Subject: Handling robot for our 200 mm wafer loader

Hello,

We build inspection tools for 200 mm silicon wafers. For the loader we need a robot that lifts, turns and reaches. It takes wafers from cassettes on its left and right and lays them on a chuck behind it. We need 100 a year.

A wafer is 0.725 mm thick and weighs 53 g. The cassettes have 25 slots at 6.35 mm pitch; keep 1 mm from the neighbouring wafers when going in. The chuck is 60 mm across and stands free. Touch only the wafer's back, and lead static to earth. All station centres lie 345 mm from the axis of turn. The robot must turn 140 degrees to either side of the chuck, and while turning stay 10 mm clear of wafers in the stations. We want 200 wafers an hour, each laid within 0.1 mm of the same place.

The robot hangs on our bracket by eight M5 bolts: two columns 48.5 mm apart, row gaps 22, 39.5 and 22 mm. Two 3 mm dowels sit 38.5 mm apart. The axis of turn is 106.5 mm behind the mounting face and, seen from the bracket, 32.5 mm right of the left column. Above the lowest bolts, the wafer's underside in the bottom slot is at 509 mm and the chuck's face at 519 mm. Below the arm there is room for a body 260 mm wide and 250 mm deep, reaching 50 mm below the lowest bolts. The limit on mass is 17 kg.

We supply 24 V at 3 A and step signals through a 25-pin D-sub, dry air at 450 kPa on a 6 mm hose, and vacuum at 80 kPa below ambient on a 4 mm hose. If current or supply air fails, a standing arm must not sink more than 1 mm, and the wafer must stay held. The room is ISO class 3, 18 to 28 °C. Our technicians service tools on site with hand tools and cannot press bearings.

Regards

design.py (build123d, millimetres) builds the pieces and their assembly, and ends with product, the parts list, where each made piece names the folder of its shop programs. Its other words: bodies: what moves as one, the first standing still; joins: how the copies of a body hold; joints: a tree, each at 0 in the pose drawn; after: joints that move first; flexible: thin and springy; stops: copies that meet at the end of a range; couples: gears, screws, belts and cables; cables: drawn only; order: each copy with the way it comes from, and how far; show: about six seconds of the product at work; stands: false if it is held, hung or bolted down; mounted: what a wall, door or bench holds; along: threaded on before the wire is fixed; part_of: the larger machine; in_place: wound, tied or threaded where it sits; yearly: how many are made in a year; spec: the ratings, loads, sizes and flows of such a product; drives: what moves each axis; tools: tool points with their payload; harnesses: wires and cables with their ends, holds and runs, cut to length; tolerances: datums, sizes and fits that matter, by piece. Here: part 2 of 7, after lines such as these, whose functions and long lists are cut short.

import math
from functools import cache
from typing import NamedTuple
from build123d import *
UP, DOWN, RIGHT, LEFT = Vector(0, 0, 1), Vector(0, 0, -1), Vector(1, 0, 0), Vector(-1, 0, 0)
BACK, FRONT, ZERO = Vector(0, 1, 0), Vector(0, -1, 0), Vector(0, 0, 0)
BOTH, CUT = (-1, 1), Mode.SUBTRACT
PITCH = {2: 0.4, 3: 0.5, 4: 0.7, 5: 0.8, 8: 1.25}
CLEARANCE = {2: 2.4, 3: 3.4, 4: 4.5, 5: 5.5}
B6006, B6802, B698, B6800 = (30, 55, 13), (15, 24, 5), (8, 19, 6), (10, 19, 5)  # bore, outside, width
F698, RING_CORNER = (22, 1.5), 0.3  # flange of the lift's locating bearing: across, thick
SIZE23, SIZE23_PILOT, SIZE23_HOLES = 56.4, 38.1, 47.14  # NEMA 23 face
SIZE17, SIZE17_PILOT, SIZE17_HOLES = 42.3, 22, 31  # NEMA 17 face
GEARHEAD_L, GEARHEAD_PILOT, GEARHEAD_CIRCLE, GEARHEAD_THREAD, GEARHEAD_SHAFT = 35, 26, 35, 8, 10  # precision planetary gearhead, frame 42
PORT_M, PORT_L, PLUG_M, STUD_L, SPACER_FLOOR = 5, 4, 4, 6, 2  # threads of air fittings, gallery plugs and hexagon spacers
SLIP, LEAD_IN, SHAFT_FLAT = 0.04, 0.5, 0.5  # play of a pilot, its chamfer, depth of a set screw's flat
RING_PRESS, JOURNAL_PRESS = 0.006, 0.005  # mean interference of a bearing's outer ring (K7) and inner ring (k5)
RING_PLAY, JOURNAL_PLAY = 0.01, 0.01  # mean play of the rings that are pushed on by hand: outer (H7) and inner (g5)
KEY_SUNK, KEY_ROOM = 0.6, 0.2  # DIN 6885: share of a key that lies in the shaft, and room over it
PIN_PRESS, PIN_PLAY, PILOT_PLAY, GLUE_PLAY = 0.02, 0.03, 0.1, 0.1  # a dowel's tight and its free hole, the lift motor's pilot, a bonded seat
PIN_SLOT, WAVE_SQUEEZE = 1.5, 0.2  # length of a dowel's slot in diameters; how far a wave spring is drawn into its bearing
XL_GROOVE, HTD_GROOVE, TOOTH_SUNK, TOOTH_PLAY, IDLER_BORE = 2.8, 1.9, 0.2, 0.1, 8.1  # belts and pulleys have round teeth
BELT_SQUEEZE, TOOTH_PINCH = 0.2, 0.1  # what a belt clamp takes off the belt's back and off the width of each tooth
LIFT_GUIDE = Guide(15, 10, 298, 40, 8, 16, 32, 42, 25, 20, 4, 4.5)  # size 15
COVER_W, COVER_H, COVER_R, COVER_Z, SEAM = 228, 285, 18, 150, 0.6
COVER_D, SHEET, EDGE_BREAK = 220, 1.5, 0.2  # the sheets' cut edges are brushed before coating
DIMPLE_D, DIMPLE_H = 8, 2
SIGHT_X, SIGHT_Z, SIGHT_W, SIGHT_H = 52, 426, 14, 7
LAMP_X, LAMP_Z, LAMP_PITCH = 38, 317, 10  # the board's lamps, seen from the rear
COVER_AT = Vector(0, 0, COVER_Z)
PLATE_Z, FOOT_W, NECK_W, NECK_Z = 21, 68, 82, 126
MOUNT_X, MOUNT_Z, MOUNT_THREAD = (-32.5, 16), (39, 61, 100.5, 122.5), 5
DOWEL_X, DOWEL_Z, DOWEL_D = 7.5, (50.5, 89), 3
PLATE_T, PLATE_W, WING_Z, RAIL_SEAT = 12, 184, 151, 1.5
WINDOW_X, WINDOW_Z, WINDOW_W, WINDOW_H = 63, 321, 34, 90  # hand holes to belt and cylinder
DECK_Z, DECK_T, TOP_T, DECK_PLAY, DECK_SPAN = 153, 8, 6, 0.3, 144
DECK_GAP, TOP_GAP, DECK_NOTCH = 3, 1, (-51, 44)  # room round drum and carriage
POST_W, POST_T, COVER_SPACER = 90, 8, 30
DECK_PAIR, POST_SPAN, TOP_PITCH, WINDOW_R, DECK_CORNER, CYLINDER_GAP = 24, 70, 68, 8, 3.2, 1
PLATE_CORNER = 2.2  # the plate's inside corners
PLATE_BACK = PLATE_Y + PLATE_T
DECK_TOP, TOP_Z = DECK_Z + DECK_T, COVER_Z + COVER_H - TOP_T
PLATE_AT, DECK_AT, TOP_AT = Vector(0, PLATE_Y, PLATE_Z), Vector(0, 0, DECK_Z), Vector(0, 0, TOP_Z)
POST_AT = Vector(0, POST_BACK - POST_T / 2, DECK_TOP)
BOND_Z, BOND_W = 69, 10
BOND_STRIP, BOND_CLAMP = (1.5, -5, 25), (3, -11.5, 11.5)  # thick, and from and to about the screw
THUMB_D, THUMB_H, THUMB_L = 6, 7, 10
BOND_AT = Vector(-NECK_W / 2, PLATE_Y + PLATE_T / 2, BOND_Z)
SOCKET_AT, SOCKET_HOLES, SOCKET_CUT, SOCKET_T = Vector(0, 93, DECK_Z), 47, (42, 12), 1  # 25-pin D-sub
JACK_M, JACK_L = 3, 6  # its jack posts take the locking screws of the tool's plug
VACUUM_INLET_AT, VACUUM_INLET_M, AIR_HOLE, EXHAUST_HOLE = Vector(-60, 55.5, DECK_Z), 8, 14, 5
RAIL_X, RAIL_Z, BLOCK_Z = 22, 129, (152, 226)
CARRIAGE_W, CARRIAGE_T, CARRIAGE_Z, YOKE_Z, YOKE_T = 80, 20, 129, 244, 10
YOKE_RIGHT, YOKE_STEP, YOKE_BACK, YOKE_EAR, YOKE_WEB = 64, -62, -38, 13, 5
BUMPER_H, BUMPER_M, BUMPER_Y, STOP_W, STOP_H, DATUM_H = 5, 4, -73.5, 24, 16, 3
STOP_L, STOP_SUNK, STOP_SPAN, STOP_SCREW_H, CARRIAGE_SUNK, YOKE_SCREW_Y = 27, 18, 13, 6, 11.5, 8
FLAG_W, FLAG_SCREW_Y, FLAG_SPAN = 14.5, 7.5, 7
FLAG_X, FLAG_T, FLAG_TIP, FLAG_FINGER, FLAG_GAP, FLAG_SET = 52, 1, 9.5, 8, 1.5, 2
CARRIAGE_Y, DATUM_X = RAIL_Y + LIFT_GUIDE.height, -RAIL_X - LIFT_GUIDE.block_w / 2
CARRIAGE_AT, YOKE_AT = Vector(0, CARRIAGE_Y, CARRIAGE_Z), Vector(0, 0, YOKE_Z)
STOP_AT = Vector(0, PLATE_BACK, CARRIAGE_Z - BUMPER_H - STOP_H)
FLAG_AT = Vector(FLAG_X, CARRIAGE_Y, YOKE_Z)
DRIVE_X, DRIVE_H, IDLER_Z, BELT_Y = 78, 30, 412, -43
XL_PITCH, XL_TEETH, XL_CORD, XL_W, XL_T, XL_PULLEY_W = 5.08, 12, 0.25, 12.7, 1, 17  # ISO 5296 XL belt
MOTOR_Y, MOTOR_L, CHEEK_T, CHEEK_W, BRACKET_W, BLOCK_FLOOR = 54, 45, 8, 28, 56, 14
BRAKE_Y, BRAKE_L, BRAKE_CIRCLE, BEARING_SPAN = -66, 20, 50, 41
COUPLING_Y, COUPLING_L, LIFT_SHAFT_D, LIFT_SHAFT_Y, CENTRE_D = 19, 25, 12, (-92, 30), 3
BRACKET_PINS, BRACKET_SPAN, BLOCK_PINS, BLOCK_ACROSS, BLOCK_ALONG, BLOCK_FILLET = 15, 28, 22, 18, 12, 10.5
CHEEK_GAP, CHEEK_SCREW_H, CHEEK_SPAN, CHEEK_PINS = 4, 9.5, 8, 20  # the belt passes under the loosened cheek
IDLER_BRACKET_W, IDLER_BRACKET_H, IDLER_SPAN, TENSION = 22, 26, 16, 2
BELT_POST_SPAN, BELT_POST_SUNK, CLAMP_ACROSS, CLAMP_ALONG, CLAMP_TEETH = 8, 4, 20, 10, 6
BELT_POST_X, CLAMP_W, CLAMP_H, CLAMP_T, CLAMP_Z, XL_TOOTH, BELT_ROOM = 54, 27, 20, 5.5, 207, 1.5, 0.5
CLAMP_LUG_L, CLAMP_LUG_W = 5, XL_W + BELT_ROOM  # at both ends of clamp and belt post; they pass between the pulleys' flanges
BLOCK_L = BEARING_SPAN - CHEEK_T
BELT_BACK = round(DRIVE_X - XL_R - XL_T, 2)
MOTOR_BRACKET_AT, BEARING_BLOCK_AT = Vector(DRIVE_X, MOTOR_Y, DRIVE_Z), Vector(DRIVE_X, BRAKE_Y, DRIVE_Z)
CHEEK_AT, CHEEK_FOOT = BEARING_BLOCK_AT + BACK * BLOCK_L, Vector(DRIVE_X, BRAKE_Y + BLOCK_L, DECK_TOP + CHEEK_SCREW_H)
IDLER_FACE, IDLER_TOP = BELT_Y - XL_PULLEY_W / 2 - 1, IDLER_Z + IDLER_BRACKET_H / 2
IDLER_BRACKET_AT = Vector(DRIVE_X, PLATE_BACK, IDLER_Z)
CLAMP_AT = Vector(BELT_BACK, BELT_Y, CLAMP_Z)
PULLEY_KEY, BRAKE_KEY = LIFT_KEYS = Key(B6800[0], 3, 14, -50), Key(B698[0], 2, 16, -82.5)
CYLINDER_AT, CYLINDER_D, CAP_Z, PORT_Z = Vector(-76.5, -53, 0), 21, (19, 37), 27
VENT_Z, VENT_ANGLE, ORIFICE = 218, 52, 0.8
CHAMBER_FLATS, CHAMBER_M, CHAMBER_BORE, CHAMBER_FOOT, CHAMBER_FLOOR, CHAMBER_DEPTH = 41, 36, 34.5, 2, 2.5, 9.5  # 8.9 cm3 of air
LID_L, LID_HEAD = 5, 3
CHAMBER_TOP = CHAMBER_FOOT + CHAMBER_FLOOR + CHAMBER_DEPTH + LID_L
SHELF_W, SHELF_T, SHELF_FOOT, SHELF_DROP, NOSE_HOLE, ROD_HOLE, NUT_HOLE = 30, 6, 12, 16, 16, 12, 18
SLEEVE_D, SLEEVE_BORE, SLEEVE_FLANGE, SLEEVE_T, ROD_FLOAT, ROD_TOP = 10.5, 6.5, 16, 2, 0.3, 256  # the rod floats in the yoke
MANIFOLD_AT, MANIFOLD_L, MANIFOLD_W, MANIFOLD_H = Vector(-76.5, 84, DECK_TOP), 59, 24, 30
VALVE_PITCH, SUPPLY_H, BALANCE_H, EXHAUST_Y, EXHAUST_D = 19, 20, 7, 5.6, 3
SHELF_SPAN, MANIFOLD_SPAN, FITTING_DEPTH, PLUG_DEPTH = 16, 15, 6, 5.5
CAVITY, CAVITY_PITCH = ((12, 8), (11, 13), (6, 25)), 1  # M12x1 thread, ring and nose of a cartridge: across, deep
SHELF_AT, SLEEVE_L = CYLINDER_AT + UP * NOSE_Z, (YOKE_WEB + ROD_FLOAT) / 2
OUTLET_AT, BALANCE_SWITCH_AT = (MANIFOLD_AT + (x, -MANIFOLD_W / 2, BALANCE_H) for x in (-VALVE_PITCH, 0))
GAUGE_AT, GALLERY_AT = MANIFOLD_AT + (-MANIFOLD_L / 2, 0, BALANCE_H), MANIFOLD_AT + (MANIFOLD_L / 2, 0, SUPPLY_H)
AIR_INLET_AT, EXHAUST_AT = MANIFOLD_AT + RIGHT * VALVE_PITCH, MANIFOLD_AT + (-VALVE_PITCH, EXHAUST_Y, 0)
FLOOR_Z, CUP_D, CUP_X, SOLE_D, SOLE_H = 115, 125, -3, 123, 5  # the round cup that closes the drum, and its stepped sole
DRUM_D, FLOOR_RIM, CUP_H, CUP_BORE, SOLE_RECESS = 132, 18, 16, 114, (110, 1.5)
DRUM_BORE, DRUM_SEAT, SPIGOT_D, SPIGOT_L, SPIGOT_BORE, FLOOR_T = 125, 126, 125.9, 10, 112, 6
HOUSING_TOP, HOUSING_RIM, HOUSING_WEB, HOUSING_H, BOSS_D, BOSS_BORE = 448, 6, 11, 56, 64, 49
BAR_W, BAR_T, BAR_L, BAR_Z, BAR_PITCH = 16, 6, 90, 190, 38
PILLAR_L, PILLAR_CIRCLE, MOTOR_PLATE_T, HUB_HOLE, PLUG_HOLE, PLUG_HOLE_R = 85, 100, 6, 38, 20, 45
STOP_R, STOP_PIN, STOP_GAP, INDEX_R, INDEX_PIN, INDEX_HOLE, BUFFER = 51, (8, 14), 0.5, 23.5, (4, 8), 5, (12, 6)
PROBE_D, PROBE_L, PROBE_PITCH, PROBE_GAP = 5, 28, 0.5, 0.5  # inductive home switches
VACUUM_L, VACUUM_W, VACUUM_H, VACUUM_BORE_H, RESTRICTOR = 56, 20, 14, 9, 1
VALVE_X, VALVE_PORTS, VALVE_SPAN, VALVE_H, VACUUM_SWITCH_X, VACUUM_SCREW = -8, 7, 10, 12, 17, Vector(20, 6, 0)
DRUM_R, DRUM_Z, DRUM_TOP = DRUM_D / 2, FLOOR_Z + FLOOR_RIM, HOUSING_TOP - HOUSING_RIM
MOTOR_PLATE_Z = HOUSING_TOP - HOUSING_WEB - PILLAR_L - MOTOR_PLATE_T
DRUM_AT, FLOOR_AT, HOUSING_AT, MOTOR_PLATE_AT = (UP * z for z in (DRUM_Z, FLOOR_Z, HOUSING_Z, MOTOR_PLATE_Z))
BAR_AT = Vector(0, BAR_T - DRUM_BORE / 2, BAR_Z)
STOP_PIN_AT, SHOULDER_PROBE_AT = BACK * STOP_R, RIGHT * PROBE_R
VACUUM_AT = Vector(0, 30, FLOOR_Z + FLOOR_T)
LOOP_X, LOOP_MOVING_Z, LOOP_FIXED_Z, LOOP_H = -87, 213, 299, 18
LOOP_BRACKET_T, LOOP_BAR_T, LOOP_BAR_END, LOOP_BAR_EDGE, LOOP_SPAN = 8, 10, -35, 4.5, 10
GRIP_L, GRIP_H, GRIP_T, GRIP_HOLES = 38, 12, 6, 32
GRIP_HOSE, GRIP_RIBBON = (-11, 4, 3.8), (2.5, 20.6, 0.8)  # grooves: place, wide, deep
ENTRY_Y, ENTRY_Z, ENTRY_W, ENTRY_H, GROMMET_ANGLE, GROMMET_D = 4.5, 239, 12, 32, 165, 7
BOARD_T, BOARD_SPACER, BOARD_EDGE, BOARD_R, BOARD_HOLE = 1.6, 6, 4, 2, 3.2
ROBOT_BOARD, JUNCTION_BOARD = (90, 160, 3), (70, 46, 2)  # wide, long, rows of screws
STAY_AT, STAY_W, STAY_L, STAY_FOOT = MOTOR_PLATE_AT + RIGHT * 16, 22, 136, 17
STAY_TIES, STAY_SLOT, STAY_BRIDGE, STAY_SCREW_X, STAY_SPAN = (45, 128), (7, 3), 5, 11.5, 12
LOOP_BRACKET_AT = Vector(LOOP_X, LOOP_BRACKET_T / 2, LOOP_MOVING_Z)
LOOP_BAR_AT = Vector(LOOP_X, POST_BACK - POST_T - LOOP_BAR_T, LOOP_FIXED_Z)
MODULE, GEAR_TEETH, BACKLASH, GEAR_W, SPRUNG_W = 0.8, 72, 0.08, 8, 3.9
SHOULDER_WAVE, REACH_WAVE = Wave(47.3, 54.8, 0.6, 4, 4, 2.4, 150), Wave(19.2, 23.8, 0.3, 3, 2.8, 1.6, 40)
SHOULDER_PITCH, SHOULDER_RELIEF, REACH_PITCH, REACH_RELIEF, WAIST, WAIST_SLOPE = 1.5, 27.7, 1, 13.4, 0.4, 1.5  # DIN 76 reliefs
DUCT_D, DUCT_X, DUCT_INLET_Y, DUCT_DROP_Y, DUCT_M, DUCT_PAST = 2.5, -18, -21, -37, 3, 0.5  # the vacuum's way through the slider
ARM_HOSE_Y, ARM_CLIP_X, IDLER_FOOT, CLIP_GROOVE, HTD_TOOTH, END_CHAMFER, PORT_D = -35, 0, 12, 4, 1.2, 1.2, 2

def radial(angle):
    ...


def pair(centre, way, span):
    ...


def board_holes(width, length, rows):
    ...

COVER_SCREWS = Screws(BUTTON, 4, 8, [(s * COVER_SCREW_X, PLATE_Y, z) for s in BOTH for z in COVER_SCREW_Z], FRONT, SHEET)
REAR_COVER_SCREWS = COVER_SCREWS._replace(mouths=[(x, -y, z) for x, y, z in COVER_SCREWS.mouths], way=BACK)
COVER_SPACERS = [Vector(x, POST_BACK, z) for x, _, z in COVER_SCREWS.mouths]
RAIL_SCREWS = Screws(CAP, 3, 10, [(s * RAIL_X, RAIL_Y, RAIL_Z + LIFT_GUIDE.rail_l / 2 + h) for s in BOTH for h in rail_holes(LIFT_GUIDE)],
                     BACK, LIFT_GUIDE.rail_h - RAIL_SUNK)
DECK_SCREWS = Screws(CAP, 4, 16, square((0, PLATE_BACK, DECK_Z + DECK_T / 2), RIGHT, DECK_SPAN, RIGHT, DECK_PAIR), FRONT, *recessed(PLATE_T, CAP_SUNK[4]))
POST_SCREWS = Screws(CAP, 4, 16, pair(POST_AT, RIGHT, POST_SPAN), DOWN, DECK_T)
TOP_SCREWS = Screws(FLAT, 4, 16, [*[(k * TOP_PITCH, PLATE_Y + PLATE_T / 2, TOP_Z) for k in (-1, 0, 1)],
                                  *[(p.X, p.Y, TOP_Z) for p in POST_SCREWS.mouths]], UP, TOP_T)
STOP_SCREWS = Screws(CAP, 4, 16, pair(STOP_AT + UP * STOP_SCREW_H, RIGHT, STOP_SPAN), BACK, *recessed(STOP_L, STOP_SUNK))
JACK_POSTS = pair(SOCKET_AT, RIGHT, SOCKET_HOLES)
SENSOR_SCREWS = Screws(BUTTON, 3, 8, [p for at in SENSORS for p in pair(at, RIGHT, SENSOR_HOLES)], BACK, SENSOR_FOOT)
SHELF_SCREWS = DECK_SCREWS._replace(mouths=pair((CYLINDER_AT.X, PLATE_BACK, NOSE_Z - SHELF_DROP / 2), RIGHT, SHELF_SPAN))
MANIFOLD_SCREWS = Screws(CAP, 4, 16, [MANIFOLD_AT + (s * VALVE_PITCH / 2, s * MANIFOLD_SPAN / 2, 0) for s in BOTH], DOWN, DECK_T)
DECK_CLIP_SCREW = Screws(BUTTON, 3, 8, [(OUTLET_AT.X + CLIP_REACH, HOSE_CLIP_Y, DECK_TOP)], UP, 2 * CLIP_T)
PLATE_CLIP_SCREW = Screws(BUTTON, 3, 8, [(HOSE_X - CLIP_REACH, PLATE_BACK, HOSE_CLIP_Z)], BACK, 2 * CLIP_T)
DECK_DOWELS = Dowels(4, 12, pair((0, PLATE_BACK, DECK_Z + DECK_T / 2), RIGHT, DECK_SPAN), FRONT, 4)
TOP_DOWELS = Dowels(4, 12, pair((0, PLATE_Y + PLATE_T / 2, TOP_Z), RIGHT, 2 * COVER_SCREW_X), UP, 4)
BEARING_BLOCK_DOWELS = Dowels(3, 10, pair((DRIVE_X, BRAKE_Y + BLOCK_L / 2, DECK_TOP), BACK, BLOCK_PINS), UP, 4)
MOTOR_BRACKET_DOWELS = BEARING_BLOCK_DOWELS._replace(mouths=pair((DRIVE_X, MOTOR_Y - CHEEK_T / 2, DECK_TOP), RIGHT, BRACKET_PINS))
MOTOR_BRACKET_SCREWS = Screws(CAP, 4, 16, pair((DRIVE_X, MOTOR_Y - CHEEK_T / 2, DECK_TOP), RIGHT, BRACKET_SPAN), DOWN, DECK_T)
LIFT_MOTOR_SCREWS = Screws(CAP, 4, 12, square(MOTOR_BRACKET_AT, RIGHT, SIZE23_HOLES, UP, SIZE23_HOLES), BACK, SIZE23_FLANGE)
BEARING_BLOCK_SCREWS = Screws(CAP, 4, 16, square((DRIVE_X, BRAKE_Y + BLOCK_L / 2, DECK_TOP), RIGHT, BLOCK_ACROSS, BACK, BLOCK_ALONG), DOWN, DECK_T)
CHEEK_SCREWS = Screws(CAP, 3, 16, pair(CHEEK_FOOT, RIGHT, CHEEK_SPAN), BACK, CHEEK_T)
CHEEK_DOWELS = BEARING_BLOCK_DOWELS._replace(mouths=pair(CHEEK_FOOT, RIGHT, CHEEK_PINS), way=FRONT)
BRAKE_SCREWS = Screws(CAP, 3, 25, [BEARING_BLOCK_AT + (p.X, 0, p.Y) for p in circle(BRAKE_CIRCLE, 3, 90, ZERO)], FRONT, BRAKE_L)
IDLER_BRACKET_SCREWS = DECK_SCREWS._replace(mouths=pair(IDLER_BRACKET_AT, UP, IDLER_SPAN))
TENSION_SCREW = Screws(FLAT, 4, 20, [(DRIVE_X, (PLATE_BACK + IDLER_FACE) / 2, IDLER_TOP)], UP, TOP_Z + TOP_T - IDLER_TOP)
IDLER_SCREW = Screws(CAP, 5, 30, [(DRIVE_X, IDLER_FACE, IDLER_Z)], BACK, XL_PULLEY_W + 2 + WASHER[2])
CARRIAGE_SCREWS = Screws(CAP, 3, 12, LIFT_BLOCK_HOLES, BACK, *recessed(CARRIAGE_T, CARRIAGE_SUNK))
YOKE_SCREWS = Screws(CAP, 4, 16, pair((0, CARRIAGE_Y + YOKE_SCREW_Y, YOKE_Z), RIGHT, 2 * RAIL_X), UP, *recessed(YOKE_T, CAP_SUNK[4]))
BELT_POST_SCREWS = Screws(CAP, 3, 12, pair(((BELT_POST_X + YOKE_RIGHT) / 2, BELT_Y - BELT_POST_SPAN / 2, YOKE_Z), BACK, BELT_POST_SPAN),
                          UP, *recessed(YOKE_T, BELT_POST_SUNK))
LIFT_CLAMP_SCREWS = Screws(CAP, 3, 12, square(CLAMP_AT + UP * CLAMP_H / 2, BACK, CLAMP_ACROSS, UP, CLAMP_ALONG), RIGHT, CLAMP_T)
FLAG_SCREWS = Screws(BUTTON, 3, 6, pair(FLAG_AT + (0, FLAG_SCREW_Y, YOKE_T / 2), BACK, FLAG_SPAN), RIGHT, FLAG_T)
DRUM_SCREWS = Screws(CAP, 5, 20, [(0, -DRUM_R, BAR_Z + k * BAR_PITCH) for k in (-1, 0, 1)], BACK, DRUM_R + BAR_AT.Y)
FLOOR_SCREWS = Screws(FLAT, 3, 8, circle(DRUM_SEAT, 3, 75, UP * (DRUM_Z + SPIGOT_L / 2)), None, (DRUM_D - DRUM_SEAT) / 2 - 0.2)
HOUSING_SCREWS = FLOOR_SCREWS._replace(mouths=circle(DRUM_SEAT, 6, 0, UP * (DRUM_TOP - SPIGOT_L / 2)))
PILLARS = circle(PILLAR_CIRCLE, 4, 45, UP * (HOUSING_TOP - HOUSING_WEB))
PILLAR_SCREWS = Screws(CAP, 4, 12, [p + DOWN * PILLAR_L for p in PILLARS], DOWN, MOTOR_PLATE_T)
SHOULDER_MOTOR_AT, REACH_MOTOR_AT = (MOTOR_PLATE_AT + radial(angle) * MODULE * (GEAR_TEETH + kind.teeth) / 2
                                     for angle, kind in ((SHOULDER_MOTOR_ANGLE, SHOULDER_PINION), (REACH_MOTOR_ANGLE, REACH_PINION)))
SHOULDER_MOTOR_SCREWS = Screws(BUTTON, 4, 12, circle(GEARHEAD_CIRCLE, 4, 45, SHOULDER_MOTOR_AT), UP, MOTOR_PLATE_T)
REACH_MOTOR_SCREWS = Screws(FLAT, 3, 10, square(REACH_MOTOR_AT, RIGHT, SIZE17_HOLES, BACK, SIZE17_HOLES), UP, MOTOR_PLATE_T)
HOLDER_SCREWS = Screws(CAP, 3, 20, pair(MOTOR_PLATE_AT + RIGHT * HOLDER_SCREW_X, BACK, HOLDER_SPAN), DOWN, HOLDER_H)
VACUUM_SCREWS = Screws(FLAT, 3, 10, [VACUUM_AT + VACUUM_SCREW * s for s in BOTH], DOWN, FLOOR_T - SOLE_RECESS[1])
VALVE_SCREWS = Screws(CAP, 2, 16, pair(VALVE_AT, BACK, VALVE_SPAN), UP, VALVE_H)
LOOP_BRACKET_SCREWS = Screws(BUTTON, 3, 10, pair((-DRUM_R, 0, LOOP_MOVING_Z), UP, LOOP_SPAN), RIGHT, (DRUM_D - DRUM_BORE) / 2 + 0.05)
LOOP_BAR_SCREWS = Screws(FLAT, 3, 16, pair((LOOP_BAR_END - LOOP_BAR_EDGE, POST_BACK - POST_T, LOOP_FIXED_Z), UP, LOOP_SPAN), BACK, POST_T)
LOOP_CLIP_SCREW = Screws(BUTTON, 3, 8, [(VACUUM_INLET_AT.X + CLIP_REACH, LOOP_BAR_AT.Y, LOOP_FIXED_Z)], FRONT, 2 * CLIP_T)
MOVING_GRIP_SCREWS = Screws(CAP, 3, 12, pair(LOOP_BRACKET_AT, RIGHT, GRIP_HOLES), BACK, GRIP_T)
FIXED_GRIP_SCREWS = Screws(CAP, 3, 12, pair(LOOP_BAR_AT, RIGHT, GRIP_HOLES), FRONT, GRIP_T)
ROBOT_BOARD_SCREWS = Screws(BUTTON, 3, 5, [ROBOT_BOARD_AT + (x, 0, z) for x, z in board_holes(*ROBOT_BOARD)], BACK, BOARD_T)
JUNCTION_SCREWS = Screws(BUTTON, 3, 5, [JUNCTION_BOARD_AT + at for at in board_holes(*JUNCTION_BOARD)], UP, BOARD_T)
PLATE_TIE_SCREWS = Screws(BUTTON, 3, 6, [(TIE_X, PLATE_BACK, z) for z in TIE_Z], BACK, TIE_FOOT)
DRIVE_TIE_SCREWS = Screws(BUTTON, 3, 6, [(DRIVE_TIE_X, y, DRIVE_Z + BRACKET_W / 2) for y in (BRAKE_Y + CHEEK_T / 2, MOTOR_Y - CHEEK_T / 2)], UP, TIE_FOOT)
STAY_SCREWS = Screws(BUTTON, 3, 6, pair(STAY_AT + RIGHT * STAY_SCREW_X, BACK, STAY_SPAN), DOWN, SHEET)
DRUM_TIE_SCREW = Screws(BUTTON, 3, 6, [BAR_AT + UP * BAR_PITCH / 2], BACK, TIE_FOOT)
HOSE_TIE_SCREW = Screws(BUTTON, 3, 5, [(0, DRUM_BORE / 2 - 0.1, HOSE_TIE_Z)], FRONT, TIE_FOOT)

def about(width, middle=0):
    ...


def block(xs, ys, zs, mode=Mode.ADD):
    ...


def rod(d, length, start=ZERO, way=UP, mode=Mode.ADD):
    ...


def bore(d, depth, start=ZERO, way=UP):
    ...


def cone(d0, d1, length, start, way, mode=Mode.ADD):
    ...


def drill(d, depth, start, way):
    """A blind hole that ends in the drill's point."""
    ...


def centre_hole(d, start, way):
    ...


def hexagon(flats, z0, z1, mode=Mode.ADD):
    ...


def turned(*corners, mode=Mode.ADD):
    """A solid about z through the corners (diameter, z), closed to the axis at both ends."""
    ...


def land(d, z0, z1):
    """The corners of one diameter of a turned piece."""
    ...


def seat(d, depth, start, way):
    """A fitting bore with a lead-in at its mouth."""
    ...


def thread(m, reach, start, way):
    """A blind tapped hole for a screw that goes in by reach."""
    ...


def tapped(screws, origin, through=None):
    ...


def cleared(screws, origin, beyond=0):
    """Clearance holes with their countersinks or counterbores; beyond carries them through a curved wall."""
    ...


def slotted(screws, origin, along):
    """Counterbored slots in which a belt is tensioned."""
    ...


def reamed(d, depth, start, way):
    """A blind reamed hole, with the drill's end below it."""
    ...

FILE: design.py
def pinned(dowels, origin, through=None):
    for mouth in dowels.mouths:
        (bore if through else reamed)(dowels.d - PIN_PRESS, through or dowels.length - dowels.proud + 1, mouth - origin, -dowels.way)


def located(dowels, origin, through=None):
    """A hole for the first dowel, and for the second a slot that takes up the error in their pitch."""
    first, second = (mouth - origin for mouth in dowels.mouths)
    d, depth = dowels.d + PIN_PLAY, through or dowels.proud + 1
    (bore if through else reamed)(d, depth, first, dowels.way)
    with BuildSketch(Plane(second, second - first, dowels.way)) as slot:
        SlotOverall(PIN_SLOT * dowels.d + PIN_PLAY, d)
    extrude(slot.sketch, depth, mode=CUT)


def flat(d, zs):
    """A set screw's flat on the +x side of a shaft."""
    block((d / 2 - SHAFT_FLAT, d / 2 + 1), about(d), zs, CUT)


def key_outline(key, at=ZERO):
    """A key seen from +x, lying along z."""
    with BuildSketch(Plane(at, UP, RIGHT)) as outline:
        SlotOverall(key.length, key.width)
    return outline.sketch


def keyway(key, zs):
    """On the +x side of a hub."""
    block((0, key.top + KEY_ROOM), about(key.width), zs, CUT)


def corners_at(sketch, *points):
    return [v for v in sketch.vertices() if any(math.dist((v.X, v.Y), p) < 0.01 for p in points)]


def cut_edges(sheet):
    """The edges along the narrow faces of a piece of sheet."""
    narrow = sheet.faces().filter_by(lambda face: face.area < face.outer_wire().length * SHEET / 2)
    return narrow.edges().filter_by(lambda edge: abs(edge.length - SHEET) > 0.01)


def spur(teeth, z0, width):
    """Involute teeth of 20 degrees, one of them on +x."""
    pitch_r, pressure = MODULE * teeth / 2, math.radians(20)
    base, root, tip = pitch_r * math.cos(pressure), pitch_r - 1.25 * MODULE, pitch_r + MODULE
    start = max(base, root)

    def point(r, number, side):
        roll = math.acos(base / max(r, base))
        half = (math.pi * MODULE / 2 - BACKLASH) / (2 * pitch_r) + math.tan(pressure) - pressure - math.tan(roll) + roll
        return radial(360 * number / teeth + side * math.degrees(half)) * r

    with BuildLine() as tooth:
        for side in BOTH:
            ThreePointArc(*[point(r, 0, side) for r in (start, pitch_r, tip)])
            if root < start:
                Line(point(root, 0, side), point(start, 0, side))
        ThreePointArc(*[point(tip, 0, side) for side in (-1, 0, 1)])
        ThreePointArc(point(root, 0, 1), point(root, 0.5, 0), point(root, 1, -1))
    with BuildSketch(Plane.XY.offset(z0)) as outline:
        make_face([edge.rotate(Axis.Z, 360 * k / teeth) for k in range(teeth) for edge in tooth.edges()])
    extrude(outline.sketch, width, dir=UP)


# ================================================================ covers
def cover(side):
    with BuildPart() as part:
        with BuildSketch():
            RectangleRounded(COVER_W, COVER_D, COVER_R)
            RectangleRounded(COVER_W - 2 * SHEET, COVER_D - 2 * SHEET, COVER_R - SHEET, mode=CUT)
            with Locations((side * (COVER_W + SEAM) / 2, 0)):
                Rectangle(COVER_W, 2 * COVER_D, mode=Mode.INTERSECT)
        extrude(amount=COVER_H)
        if side > 0:  # sight holes of the home sensor and the lamps
            with BuildSketch(Plane.XZ.offset(COVER_D / 2)):
                with Locations((SIGHT_X, SIGHT_Z - COVER_Z)):
                    SlotOverall(SIGHT_W, SIGHT_H)
            extrude(amount=-SHEET, mode=CUT)
            with BuildSketch(Plane.XZ.offset(-COVER_D / 2)):
                with Locations((LAMP_X, LAMP_Z - COVER_Z)):
                    SlotOverall(SIGHT_W, SIGHT_H, rotation=90)
            extrude(amount=SHEET, mode=CUT)
        chamfer(cut_edges(part), EDGE_BREAK)
        for mouth, out in COVER_SCREWS.axes(COVER_AT) + REAR_COVER_SCREWS.axes(COVER_AT):
            if mouth.X * side > 0:  # dimples sink the screw heads
                cone(DIMPLE_D, DIMPLE_D + 2 * DIMPLE_H, DIMPLE_H, mouth, out)
                cone(DIMPLE_D, DIMPLE_D + 2 * DIMPLE_H, DIMPLE_H, mouth + out * SHEET, out, CUT)
                bore(CLEARANCE[COVER_SCREWS.m], SHEET, mouth, out)
    return part.part


def make_left_cover():
    return cover(-1)


def make_right_cover():
    return cover(1)


# ================================================================ frame
def rail_seat():
    """The rails' bed in the back of the plate, open at the top; its left wall is the datum"""
    with BuildSketch(Plane.XZ.offset(-PLATE_T)) as bed:
        with Locations((-RAIL_X - LIFT_GUIDE.rail_w / 2, RAIL_Z - PLATE_Z - PLATE_CORNER)):
            RectangleRounded(2 * RAIL_X + LIFT_GUIDE.rail_w + 3, LIFT_GUIDE.rail_l + 15, PLATE_CORNER, align=Align.MIN)
    return bed.sketch


def make_mounting_plate():
    left, neck, wing, top = -NECK_W / 2, NECK_Z - PLATE_Z, WING_Z - PLATE_Z, TOP_Z - PLATE_Z
    with BuildPart() as part:
        with BuildSketch(Plane.XZ) as outline:
            Polygon((left, 0), (left + FOOT_W, 0), (left + FOOT_W, neck), (-left, neck), (-left, wing), (PLATE_W / 2, wing),
                    (PLATE_W / 2, top), (-PLATE_W / 2, top), (-PLATE_W / 2, wing), (left, wing), align=None)
            fillet(corners_at(outline, (left + FOOT_W, neck), (-left, wing), (left, wing)), PLATE_CORNER)
            with Locations(*[(s * WINDOW_X, WINDOW_Z - PLATE_Z) for s in BOTH]):
                RectangleRounded(WINDOW_W, WINDOW_H, WINDOW_R, mode=CUT)
            with Locations((SIGHT_X, top)):
                RectangleRounded(SIGHT_W + 6, 2 * SIGHT_H, 3.5, mode=CUT)
        extrude(amount=-PLATE_T)
        extrude(rail_seat(), RAIL_SEAT, mode=CUT)
        for x in MOUNT_X:
            for z in MOUNT_Z:
                bore(MOUNT_THREAD, PLATE_T, (x, 0, z - PLATE_Z), BACK)
        for z in DOWEL_Z:
            bore(DOWEL_D, PLATE_T, (DOWEL_X, 0, z - PLATE_Z), BACK)
        for screws in (RAIL_SCREWS, STOP_SCREWS, SENSOR_SCREWS, PLATE_CLIP_SCREW, PLATE_TIE_SCREWS, TOP_SCREWS.only(0, 1, 2)):
            tapped(screws, PLATE_AT)
        tapped(COVER_SCREWS, PLATE_AT, PLATE_T)
        thread(3, THUMB_L - BOND_STRIP[0] - BOND_CLAMP[0], BOND_AT - PLATE_AT, RIGHT)
        cleared(DECK_SCREWS, PLATE_AT)
        cleared(SHELF_SCREWS, PLATE_AT)
        slotted(IDLER_BRACKET_SCREWS, PLATE_AT, UP)
        located(DECK_DOWELS, PLATE_AT)
        pinned(TOP_DOWELS, PLATE_AT)
    return part.part


def deck_outline(gap):
    inset = SHEET + DECK_PLAY
    RectangleRounded(COVER_W - 2 * inset, COVER_D - 2 * inset, COVER_R - inset)
    Circle(DRUM_R + gap, mode=CUT)


def make_bottom_deck():
    with BuildPart() as part:
        with BuildSketch():
            deck_outline(DECK_GAP)
            with Locations((0, PLATE_BACK)):
                RectangleRounded(PLATE_W + 7, COVER_D, DECK_CORNER, align=(Align.CENTER, Align.MAX), mode=CUT)
            with Locations((DECK_NOTCH[0], 0)):
                Rectangle(DECK_NOTCH[1] - DECK_NOTCH[0], COVER_D, align=(Align.MIN, Align.MAX), mode=CUT)
            with Locations(CYLINDER_AT):
                Circle(CYLINDER_D / 2 + CYLINDER_GAP, mode=CUT)  # takes a knock on the cylinder's tail
            with Locations(CYLINDER_AT + radial(VENT_ANGLE) * CYLINDER_D / 2):
                SlotCenterToCenter(10, 7, rotation=VENT_ANGLE, mode=CUT)
            with Locations((SOCKET_AT.X, SOCKET_AT.Y)):
                RectangleRounded(*SOCKET_CUT, DECK_CORNER, mode=CUT)
        extrude(amount=DECK_T)
        bore(AIR_HOLE, DECK_T, AIR_INLET_AT - DECK_AT, DOWN)
        bore(EXHAUST_HOLE, DECK_T, EXHAUST_AT - DECK_AT, DOWN)
        bore(VACUUM_INLET_M, DECK_T, VACUUM_INLET_AT - DECK_AT)
        pinned(BEARING_BLOCK_DOWELS, DECK_AT, DECK_T)
        pinned(MOTOR_BRACKET_DOWELS, DECK_AT, DECK_T)
        pinned(DECK_DOWELS, DECK_AT)
        for screws in (POST_SCREWS, MANIFOLD_SCREWS, MOTOR_BRACKET_SCREWS, BEARING_BLOCK_SCREWS):
            cleared(screws, DECK_AT)
        tapped(DECK_SCREWS, DECK_AT)
        for at in JACK_POSTS:
            bore(JACK_M, DECK_T, at - DECK_AT)
        tapped(DECK_CLIP_SCREW, DECK_AT, DECK_T)
    return part.part


def make_top_deck():
    with BuildPart() as part:
        with BuildSketch():
            deck_outline(TOP_GAP)
        extrude(amount=TOP_T)
        chamfer(part.edges().group_by(Axis.Z)[-1], LEAD_IN)
        cleared(TOP_SCREWS, TOP_AT)
        cleared(TENSION_SCREW, TOP_AT)
        located(TOP_DOWELS, TOP_AT, TOP_T)
        bore(BUMPER_M, TOP_T, (0, BUMPER_Y, 0))
    return part.part


def make_rear_post():
    with BuildPart() as part:
        block(about(POST_W), about(POST_T), (0, TOP_Z - DECK_TOP))
        for at in COVER_SPACERS:
            bore(4, POST_T, at - POST_AT, FRONT)  # M4
        tapped(ROBOT_BOARD_SCREWS, POST_AT + BACK * BOARD_SPACER, POST_T)
        tapped(POST_SCREWS, POST_AT)
        tapped(TOP_SCREWS.only(3, 4), POST_AT)
        cleared(LOOP_BAR_SCREWS, POST_AT)
    return part.part


def make_stop_block():
    with BuildPart() as part:
        block(about(STOP_W), (0, STOP_L), (0, STOP_H))
        cleared(STOP_SCREWS, STOP_AT)
        thread(BUMPER_M, BUMPER_H, (0, BUMPER_Y - PLATE_BACK, STOP_H), DOWN)
    return part.part


def bonding_plate(thick, low, high):
    with BuildPart() as part:
        with BuildSketch():
            with Locations(((low + high) / 2, 0)):
                RectangleRounded(high - low, BOND_W, 1)
            Circle(CLEARANCE[3] / 2, mode=CUT)
        extrude(amount=thick)
    return part.part


def make_bonding_strip():
    return bonding_plate(*BOND_STRIP)


def make_bonding_clamp():
    return bonding_plate(*BOND_CLAMP)


# ================================================================ lift drive
def make_motor_bracket():
    with BuildPart() as part:
        block(about(BRACKET_W), (-CHEEK_T, 0), (-DRIVE_H, BRACKET_W / 2))
        seat(SIZE23_PILOT + PILOT_PLAY, CHEEK_T, ZERO, FRONT)  # NEMA 23 pilot
        tapped(LIFT_MOTOR_SCREWS, MOTOR_BRACKET_AT, CHEEK_T)
        tapped(MOTOR_BRACKET_SCREWS, MOTOR_BRACKET_AT)
        tapped(DRIVE_TIE_SCREWS.only(1), MOTOR_BRACKET_AT)
        located(MOTOR_BRACKET_DOWELS, MOTOR_BRACKET_AT)
    return part.part


def make_bearing_block():
    with BuildPart() as part:
        block(about(BRACKET_W), (0, CHEEK_T), (-DRIVE_H, BRACKET_W / 2))  # the brake's flange
        block(about(CHEEK_W), (CHEEK_T, BLOCK_L), (-DRIVE_H, BLOCK_FLOOR - DRIVE_H))
        fillet(part.edges().filter_by(Axis.Z).group_by(Axis.Y)[1].sort_by(SortBy.LENGTH)[:2], BLOCK_FILLET)
        bore(F698[0] + 1, F698[1], ZERO, BACK)  # the brake shuts the bearing's flange in
        seat(B698[1] - RING_PRESS, CHEEK_T, BACK * F698[1], BACK)
        located(BEARING_BLOCK_DOWELS, BEARING_BLOCK_AT)
        located(CHEEK_DOWELS, BEARING_BLOCK_AT)
        tapped(BRAKE_SCREWS, BEARING_BLOCK_AT, CHEEK_T)
        for screws in (DRIVE_TIE_SCREWS.only(0), BEARING_BLOCK_SCREWS, CHEEK_SCREWS):
            tapped(screws, BEARING_BLOCK_AT)
    return part.part


def make_bearing_cheek():
    """Its bearing floats, so the cheek slides back by hand and lets the endless belt off the pulley."""
    with BuildPart() as part:
        block(about(CHEEK_W), (0, CHEEK_T), (CHEEK_GAP - DRIVE_H, CHEEK_W / 2))
        seat(B6800[1] + RING_PLAY, CHEEK_T, ZERO, BACK)
        cleared(CHEEK_SCREWS, CHEEK_AT)
        pinned(CHEEK_DOWELS, CHEEK_AT, CHEEK_T)
    return part.part


def make_lift_shaft():
    small, large, start = B698[0], B6800[0], LIFT_SHAFT_Y[0]
    front, neck, end = BRAKE_Y - start, COUPLING_Y - start, LIFT_SHAFT_Y[1] - start
    step, shoulder = front + B698[2] + 0.5, front + BEARING_SPAN
    with BuildPart() as part:
        turned((small - SLIP - 2 * LEAD_IN, 0), *land(small - SLIP, LEAD_IN, front),  # brake hub
               *land(small + JOURNAL_PRESS, front, step),
               *land(large - SLIP, step, shoulder - B6800[2]),  # pulley
               *land(large + JOURNAL_PRESS, shoulder - B6800[2], shoulder),
               *land(LIFT_SHAFT_D, shoulder, neck),
               *land(small, neck, end - LEAD_IN), (small - 2 * LEAD_IN, end))  # coupling
        centre_hole(CENTRE_D, ZERO, UP)
        for key in LIFT_KEYS:
            extrude(key_outline(key, (key.floor, 0, key.y - start)), key.width, mode=CUT)
    return part.part


def make_idler_bracket():
    with BuildPart() as part:
        block(about(IDLER_BRACKET_W), (0, IDLER_FACE - PLATE_BACK), about(IDLER_BRACKET_H))
        tapped(IDLER_BRACKET_SCREWS, IDLER_BRACKET_AT)
        tapped(IDLER_SCREW, IDLER_BRACKET_AT)
        tapped(TENSION_SCREW._replace(grip=TENSION_SCREW.grip - TENSION), IDLER_BRACKET_AT)  # draws the bracket up in its slots
    return part.part


# ================================================================ air
def make_cylinder_bracket():
    wall = PLATE_BACK - SHELF_AT.Y
    with BuildPart() as part:
        with BuildSketch():
            Circle(SHELF_W / 2)
            Rectangle(SHELF_W, -wall, align=(Align.CENTER, Align.MAX))
        extrude(amount=SHELF_T)
        block(about(SHELF_W), (wall, wall + SHELF_FOOT), (-SHELF_DROP, 0))
        bore(NOSE_HOLE, SHELF_T)  # 5/8 inch nose
        tapped(SHELF_SCREWS, SHELF_AT, SHELF_FOOT)
    return part.part


def make_rod_sleeve():
    """The rod's nuts clamp two of these end to end and not the yoke, so the guides put no side load on the cylinder's seals."""
    with BuildPart() as part:
        turned(*land(SLEEVE_FLANGE, -SLEEVE_T, 0), *land(SLEEVE_D, 0, SLEEVE_L))
        bore(SLEEVE_BORE, SLEEVE_T + SLEEVE_L, DOWN * SLEEVE_T)  # 1/4-28 rod
    return part.part


def make_air_chamber():
    """Keeps a cushion of air behind the elbow's orifice when the piston is low."""
    with BuildPart() as part:
        hexagon(CHAMBER_FLATS, CHAMBER_FOOT, CHAMBER_TOP)
        rod(10.3, CHAMBER_FOOT + 4, DOWN * 4)  # 1/8 NPT
        bore(CHAMBER_M, LID_L, UP * CHAMBER_TOP, DOWN)  # M36x1.5
        bore(CHAMBER_BORE, LID_L + CHAMBER_DEPTH, UP * CHAMBER_TOP, DOWN)
        bore(5, CHAMBER_FOOT + CHAMBER_FLOOR + 4, DOWN * 4)
    return part.part


def make_chamber_lid():
    """Screwed in with thread sealant."""
    with BuildPart() as part:
        rod(CHAMBER_M, LID_L, ZERO, DOWN)
        hexagon(CHAMBER_FLATS, 0, LID_HEAD)
        bore(10.3, LID_L + LID_HEAD, DOWN * LID_L)  # 1/8 NPT
    return part.part


def make_air_manifold():
    gallery, passage, end = PLUG_M - PITCH[PLUG_M], PORT_M - PITCH[PORT_M], MANIFOLD_L / 2
    with BuildPart() as part:
        block(about(MANIFOLD_L), about(MANIFOLD_W), (0, MANIFOLD_H))
        for x in (-VALVE_PITCH, 0):  # descent regulator, pressure regulator
            for feature, (d, depth) in zip((bore, bore, reamed), CAVITY):
                feature(d, depth, (x, 0, MANIFOLD_H), DOWN)
        bore(passage, MANIFOLD_H, (VALVE_PITCH, 0, 0))  # inlet below, low-air switch above, both M5
        bore(PORT_M, FITTING_DEPTH, (VALVE_PITCH, 0, 0))
        bore(PORT_M, FITTING_DEPTH, (VALVE_PITCH, 0, MANIFOLD_H), DOWN)
        drill(gallery, end, GALLERY_AT - MANIFOLD_AT, LEFT)  # supply gallery, plugged M4 with thread sealant
        bore(PLUG_M, PLUG_DEPTH, GALLERY_AT - MANIFOLD_AT, LEFT)
        for at, way, depth in ((GAUGE_AT, RIGHT, end), (OUTLET_AT, BACK, MANIFOLD_W / 2), (BALANCE_SWITCH_AT, BACK, MANIFOLD_W / 2)):  # balance line, M5
            drill(passage, depth, at - MANIFOLD_AT, way)
            bore(PORT_M, FITTING_DEPTH, at - MANIFOLD_AT, way)
        drill(EXHAUST_D, SUPPLY_H, EXHAUST_AT - MANIFOLD_AT, UP)
        tapped(MANIFOLD_SCREWS, MANIFOLD_AT)
    return part.part


# ================================================================ carriage
def make_carriage():
    with BuildPart() as part:
        block(about(CARRIAGE_W), (0, CARRIAGE_T), (0, YOKE_Z - CARRIAGE_Z))
        bore(DRUM_D, YOKE_Z - CARRIAGE_Z, (0, -CARRIAGE_Y, 0))  # the drum's saddle
        block((-CARRIAGE_W / 2, DATUM_X), (-DATUM_H, 0), (0, YOKE_Z - CARRIAGE_Z))  # the left blocks lie against this ledge
        cleared(CARRIAGE_SCREWS, CARRIAGE_AT)
        tapped(DRUM_SCREWS, CARRIAGE_AT + FRONT, CARRIAGE_T)
        tapped(YOKE_SCREWS, CARRIAGE_AT)
    return part.part


def make_yoke():
    x, y, _ = CYLINDER_AT
    with BuildPart() as part:
        with BuildSketch() as outline:
            Polygon((x - YOKE_EAR, CARRIAGE_Y), (FLAG_X, CARRIAGE_Y), (FLAG_X, YOKE_STEP), (YOKE_RIGHT, YOKE_STEP),
                    (YOKE_RIGHT, YOKE_BACK), (0, YOKE_BACK), (0, y + YOKE_EAR), (x - YOKE_EAR, y + YOKE_EAR), align=None)
            fillet(outline.vertices().group_by(Axis.X)[0], YOKE_EAR)
            fillet(corners_at(outline, (FLAG_X, YOKE_STEP), (YOKE_RIGHT, YOKE_STEP)), 3.2)
            Circle(DRUM_R + 0.5, mode=CUT)
        extrude(amount=YOKE_T)
        bore(ROD_HOLE, YOKE_T, CYLINDER_AT)
        bore(NUT_HOLE, YOKE_T, CYLINDER_AT + UP * YOKE_WEB)
        cleared(YOKE_SCREWS, YOKE_AT)
        cleared(BELT_POST_SCREWS, YOKE_AT)
        tapped(FLAG_SCREWS, YOKE_AT)
    return part.part


def make_belt_post():
    height, back, neck = YOKE_Z - CLAMP_Z, BELT_POST_X - BELT_BACK, YOKE_RIGHT - BELT_BACK
    with BuildPart() as part:
        block((back, 0), about(CLAMP_W), (0, height))
        block((neck, 0), about(CLAMP_W), (CLAMP_H, height), CUT)  # passes the idler
        block((back, 0), about(CLAMP_LUG_W), (-CLAMP_LUG_L, CLAMP_H + CLAMP_LUG_L))
        fillet(part.edges().filter_by(Axis.Z).filter_by_position(Axis.X, neck - 0.1, neck + 0.1).sort_by(Axis.Y)[1:-1], 3.2)
        bore(DRUM_D + 1, height + CLAMP_LUG_L, (-BELT_BACK, -BELT_Y, -CLAMP_LUG_L))
        tapped(LIFT_CLAMP_SCREWS, CLAMP_AT, -back)
        tapped(BELT_POST_SCREWS, CLAMP_AT)
    return part.part


def make_lift_belt_clamp():
    floor = XL_T - BELT_SQUEEZE
    with BuildPart() as part:
        with BuildSketch(Plane.YZ.offset(floor)) as outline:
            with Locations((0, CLAMP_H / 2)):
                Rectangle(CLAMP_W, CLAMP_H)
                Rectangle(CLAMP_LUG_W, CLAMP_H + 2 * CLAMP_LUG_L)
            fillet(corners_at(outline, *[(y, z) for y in about(CLAMP_LUG_W) for z in (0, CLAMP_H)]), 2.2)
        extrude(amount=CLAMP_T - floor)
        block((0, floor), about(CLAMP_W), (0, CLAMP_H))
        block((0, floor), about(CLAMP_LUG_W), (0, CLAMP_H), CUT)
        with BuildSketch(Plane.YZ):  # pockets for the belt's teeth
            with Locations((0, CLAMP_H / 2)), GridLocations(0, XL_PITCH, 1, CLAMP_TEETH):
                SlotCenterToCenter(XL_W, XL_GROOVE - 2 * TOOTH_PLAY - TOOTH_PINCH)
        extrude(amount=XL_T + XL_TOOTH, mode=CUT)
        cleared(LIFT_CLAMP_SCREWS, CLAMP_AT)
    return part.part


def make_double_flag():
    low = -FLAG_GAP - FLAG_FINGER
    with BuildPart() as part:
        with BuildSketch(Plane.YZ):
            with Locations((0, low)):
                Rectangle(FLAG_W, YOKE_T - low, align=Align.MIN)
            with Locations((-FLAG_TIP, 0), (-FLAG_TIP, low)):
                Rectangle(FLAG_TIP, FLAG_FINGER, align=Align.MIN)
            with Locations(*[(mouth.Y, mouth.Z) for mouth, _ in FLAG_SCREWS.axes(FLAG_AT)]):  # home is set in these slots
                SlotCenterToCenter(FLAG_SET, CLEARANCE[FLAG_SCREWS.m], rotation=90, mode=CUT)
        extrude(amount=FLAG_T)
    return part.part

# ================================================================ cable loop and boards
def make_loop_bar():
    with BuildPart() as part:
        block((-GRIP_L / 2, LOOP_BAR_END - LOOP_X), (0, LOOP_BAR_T), about(LOOP_H))
        for screws in (FIXED_GRIP_SCREWS, LOOP_BAR_SCREWS, LOOP_CLIP_SCREW):
            tapped(screws, LOOP_BAR_AT, LOOP_BAR_T)
    return part.part


def make_loop_bracket():
    with BuildPart() as part:
        block((-GRIP_L / 2, 1 - DRUM_R - LOOP_X), (-LOOP_BRACKET_T, 0), about(LOOP_H))
        tapped(MOVING_GRIP_SCREWS, LOOP_BRACKET_AT, LOOP_BRACKET_T)
        tapped(LOOP_BRACKET_SCREWS, LOOP_BRACKET_AT)
        tapped(LOOP_BRACKET_SCREWS, LOOP_BRACKET_AT + LEFT, 1)
        bore(DRUM_D, LOOP_H, (-LOOP_X, -LOOP_BRACKET_T / 2, -LOOP_H / 2))
    return part.part


def make_cable_clamp():
    with BuildPart() as part:
        block(about(GRIP_L), about(GRIP_H), (0, GRIP_T))
        for x, wide, deep in (GRIP_HOSE, GRIP_RIBBON):
            block(about(wide, x), about(GRIP_H), (0, deep), CUT)
        for at in pair(ZERO, RIGHT, GRIP_HOLES):
            bore(CLEARANCE[3], GRIP_T, at)
    return part.part


def board(width, length, rows):
    with BuildPart() as part:
        with BuildSketch():
            RectangleRounded(width, length, BOARD_R)
            with Locations(*board_holes(width, length, rows)):
                Circle(BOARD_HOLE / 2, mode=CUT)
        extrude(amount=BOARD_T)
    return part.part


def make_robot_board():
    return board(*ROBOT_BOARD)


def make_junction_board():
    return board(*JUNCTION_BOARD)


# ================================================================ drum
def cable_window():
    with BuildSketch(Plane.YZ) as window:
        with Locations((ENTRY_Y, ENTRY_Z - DRUM_Z)):
            RectangleRounded(ENTRY_W, ENTRY_H, 3.5)
    return window.sketch


def make_drum():
    length = DRUM_TOP - DRUM_Z
    with BuildPart() as part:
        rod(DRUM_D, length)
        bore(DRUM_BORE, length)
        seat(DRUM_SEAT, SPIGOT_L + 1, ZERO, UP)
        seat(DRUM_SEAT, DRUM_TOP - MOTOR_PLATE_Z + 1, UP * length, DOWN)  # centres housing and motor plate
        extrude(cable_window(), -DRUM_R, mode=CUT)
        bore(GROMMET_D, DRUM_R, UP * (ENTRY_Z - DRUM_Z), radial(GROMMET_ANGLE))
        for screws in (DRUM_SCREWS, FLOOR_SCREWS, HOUSING_SCREWS, LOOP_BRACKET_SCREWS):
            cleared(screws, DRUM_AT, beyond=0.5)
        tapped(HOSE_TIE_SCREW, DRUM_AT, HOSE_TIE_SCREW.length)
    return part.part


def make_drum_bar():
    with BuildPart() as part:
        block(about(BAR_W), (-BAR_T - 1, 0), about(BAR_L))
        rod(DRUM_BORE, BAR_L, (0, -BAR_AT.Y, -BAR_L / 2), mode=Mode.INTERSECT)
        cleared(DRUM_SCREWS, BAR_AT)
        tapped(DRUM_TIE_SCREW, BAR_AT, BAR_T)
    return part.part


def make_drum_floor():
    top = FLOOR_RIM + SPIGOT_L
    with BuildPart() as part:
        turned(*land(DRUM_D, CUP_H, FLOOR_RIM), *land(SPIGOT_D, FLOOR_RIM, top - LEAD_IN), (SPIGOT_D - 2 * LEAD_IN, top))
        rod(CUP_D, CUP_H - SOLE_H, (CUP_X, 0, SOLE_H))
        rod(SOLE_D, SOLE_H, RIGHT * CUP_X)
        chamfer(part.edges().sort_by(Axis.Z)[0], LEAD_IN)
        bore(*SOLE_RECESS, RIGHT * CUP_X)
        bore(CUP_BORE, top - FLOOR_T, UP * FLOOR_T)
        tapped(FLOOR_SCREWS, FLOOR_AT, (DRUM_SEAT - CUP_BORE) / 2 + 1)
        tapped(JUNCTION_SCREWS, FLOOR_AT + UP * BOARD_SPACER, FLOOR_T)
        cleared(VACUUM_SCREWS, FLOOR_AT)
    return part.part


def make_vacuum_block():
    """The supply of -80 kPa draws through a restrictor, so the switch sees -22 with an empty paddle and trips only with -48 in the cups."""
    with BuildPart() as part:
        block(about(VACUUM_L), about(VACUUM_W), (0, VACUUM_H))
        for side, d in zip(BOTH, (RESTRICTOR, PORT_D)):  # supply from the left, paddle line to the right
            port, mouth = VALVE_X + side * VALVE_PORTS / 2, (side * VACUUM_L / 2, 0, VACUUM_BORE_H)
            thread(PORT_M, PORT_L, mouth, LEFT * side)
            drill(DUCT_D, abs(mouth[0] - port) + 1.5, mouth, LEFT * side)
            bore(d, VACUUM_H - VACUUM_BORE_H, (port, 0, VACUUM_H), DOWN)
        thread(PORT_M, 3, (VACUUM_SWITCH_X, 0, VACUUM_H), DOWN)
        tapped(VALVE_SCREWS, VACUUM_AT)
        tapped(VACUUM_SCREWS, VACUUM_AT)
    return part.part


def make_drive_housing():
    _, outside, width = B6006
    rim, web = HOUSING_H - HOUSING_RIM, HOUSING_H - HOUSING_WEB
    with BuildPart() as part:
        turned((BOSS_D, 0), (BOSS_D, web), (SPIGOT_BORE, web), (SPIGOT_BORE, rim - SPIGOT_L), (SPIGOT_D - 2 * LEAD_IN, rim - SPIGOT_L),
               (SPIGOT_D, rim - SPIGOT_L + LEAD_IN), (SPIGOT_D, rim), (DRUM_D, rim), (DRUM_D, HOUSING_H - 1), (DRUM_D - 2, HOUSING_H))
        bore(BOSS_BORE, HOUSING_H)
        seat(outside + RING_PLAY, width + SHOULDER_WAVE.work, ZERO, UP)  # this ring slides under the preload spring
        seat(outside - RING_PRESS, width + 1, UP * HOUSING_H, DOWN)
        with Locations(*[at - HOUSING_AT for at in PILLARS]):
            thread(PILLAR_SCREWS.m, STUD_L, ZERO, UP)
        tapped(HOUSING_SCREWS, HOUSING_AT)
        bore(STOP_PIN[0] - PIN_PRESS, HOUSING_WEB, STOP_PIN_AT + UP * HOUSING_H, DOWN)
        bore(PROBE_D, HOUSING_WEB, SHOULDER_PROBE_AT + UP * HOUSING_H, DOWN)  # M5x0.5
    return part.part


def make_motor_plate():
    with BuildPart() as part:
        turned((SPIGOT_D - 2 * LEAD_IN, 0), *land(SPIGOT_D, LEAD_IN, MOTOR_PLATE_T))
        bore(HUB_HOLE, MOTOR_PLATE_T)
        seat(GEARHEAD_PILOT, MOTOR_PLATE_T, SHOULDER_MOTOR_AT - MOTOR_PLATE_AT, UP)
        seat(SIZE17_PILOT, MOTOR_PLATE_T, REACH_MOTOR_AT - MOTOR_PLATE_AT, UP)  # NEMA 17 pilot
        for at in pair(ZERO, RIGHT, 2 * PLUG_HOLE_R):
            bore(PLUG_HOLE, MOTOR_PLATE_T, at)  # ways for the switch's plug and the grease brush
        for screws in (PILLAR_SCREWS, SHOULDER_MOTOR_SCREWS, REACH_MOTOR_SCREWS):
            cleared(screws, MOTOR_PLATE_AT)
        for screws in (STAY_SCREWS, HOLDER_SCREWS):
            tapped(screws, MOTOR_PLATE_AT, MOTOR_PLATE_T)
    return part.part


def make_cable_stay():
    """Holds the foot of the hose and wires that twist with the arm, and keeps the home switch's lead off the gears."""
    with BuildPart() as part:
        with BuildSketch(Plane.XZ) as section:
            Polygon((0, 0), (0, -STAY_L), (SHEET, -STAY_L), (SHEET, -SHEET), (STAY_FOOT, -SHEET), (STAY_FOOT, 0), align=None)
            fillet(corners_at(section, (0, 0)), 2 * SHEET)
            fillet(corners_at(section, (SHEET, -SHEET)), SHEET)
        extrude(amount=STAY_W / 2, both=True)
        with BuildSketch(Plane.YZ):  # a bridge for each tie
            with Locations(*[(0, -drop) for drop in STAY_TIES]), GridLocations(STAY_BRIDGE + STAY_SLOT[1], 0, 2, 1):
                SlotOverall(*STAY_SLOT, rotation=90)
        extrude(amount=SHEET, mode=CUT)
        cleared(STAY_SCREWS, STAY_AT)
    return part.part


# ================================================================ shafts and gears
def journals(bearing, low, high):
    """The corners of two bearing seats, the lower one ending at low and the upper one at high, and of the waist between."""
    d, _, width = bearing
    return (d - JOURNAL_PLAY, low), *land(d - WAIST, low + WAIST_SLOPE, high - width - WAIST_SLOPE), *land(d - JOURNAL_PLAY, high - width, high)
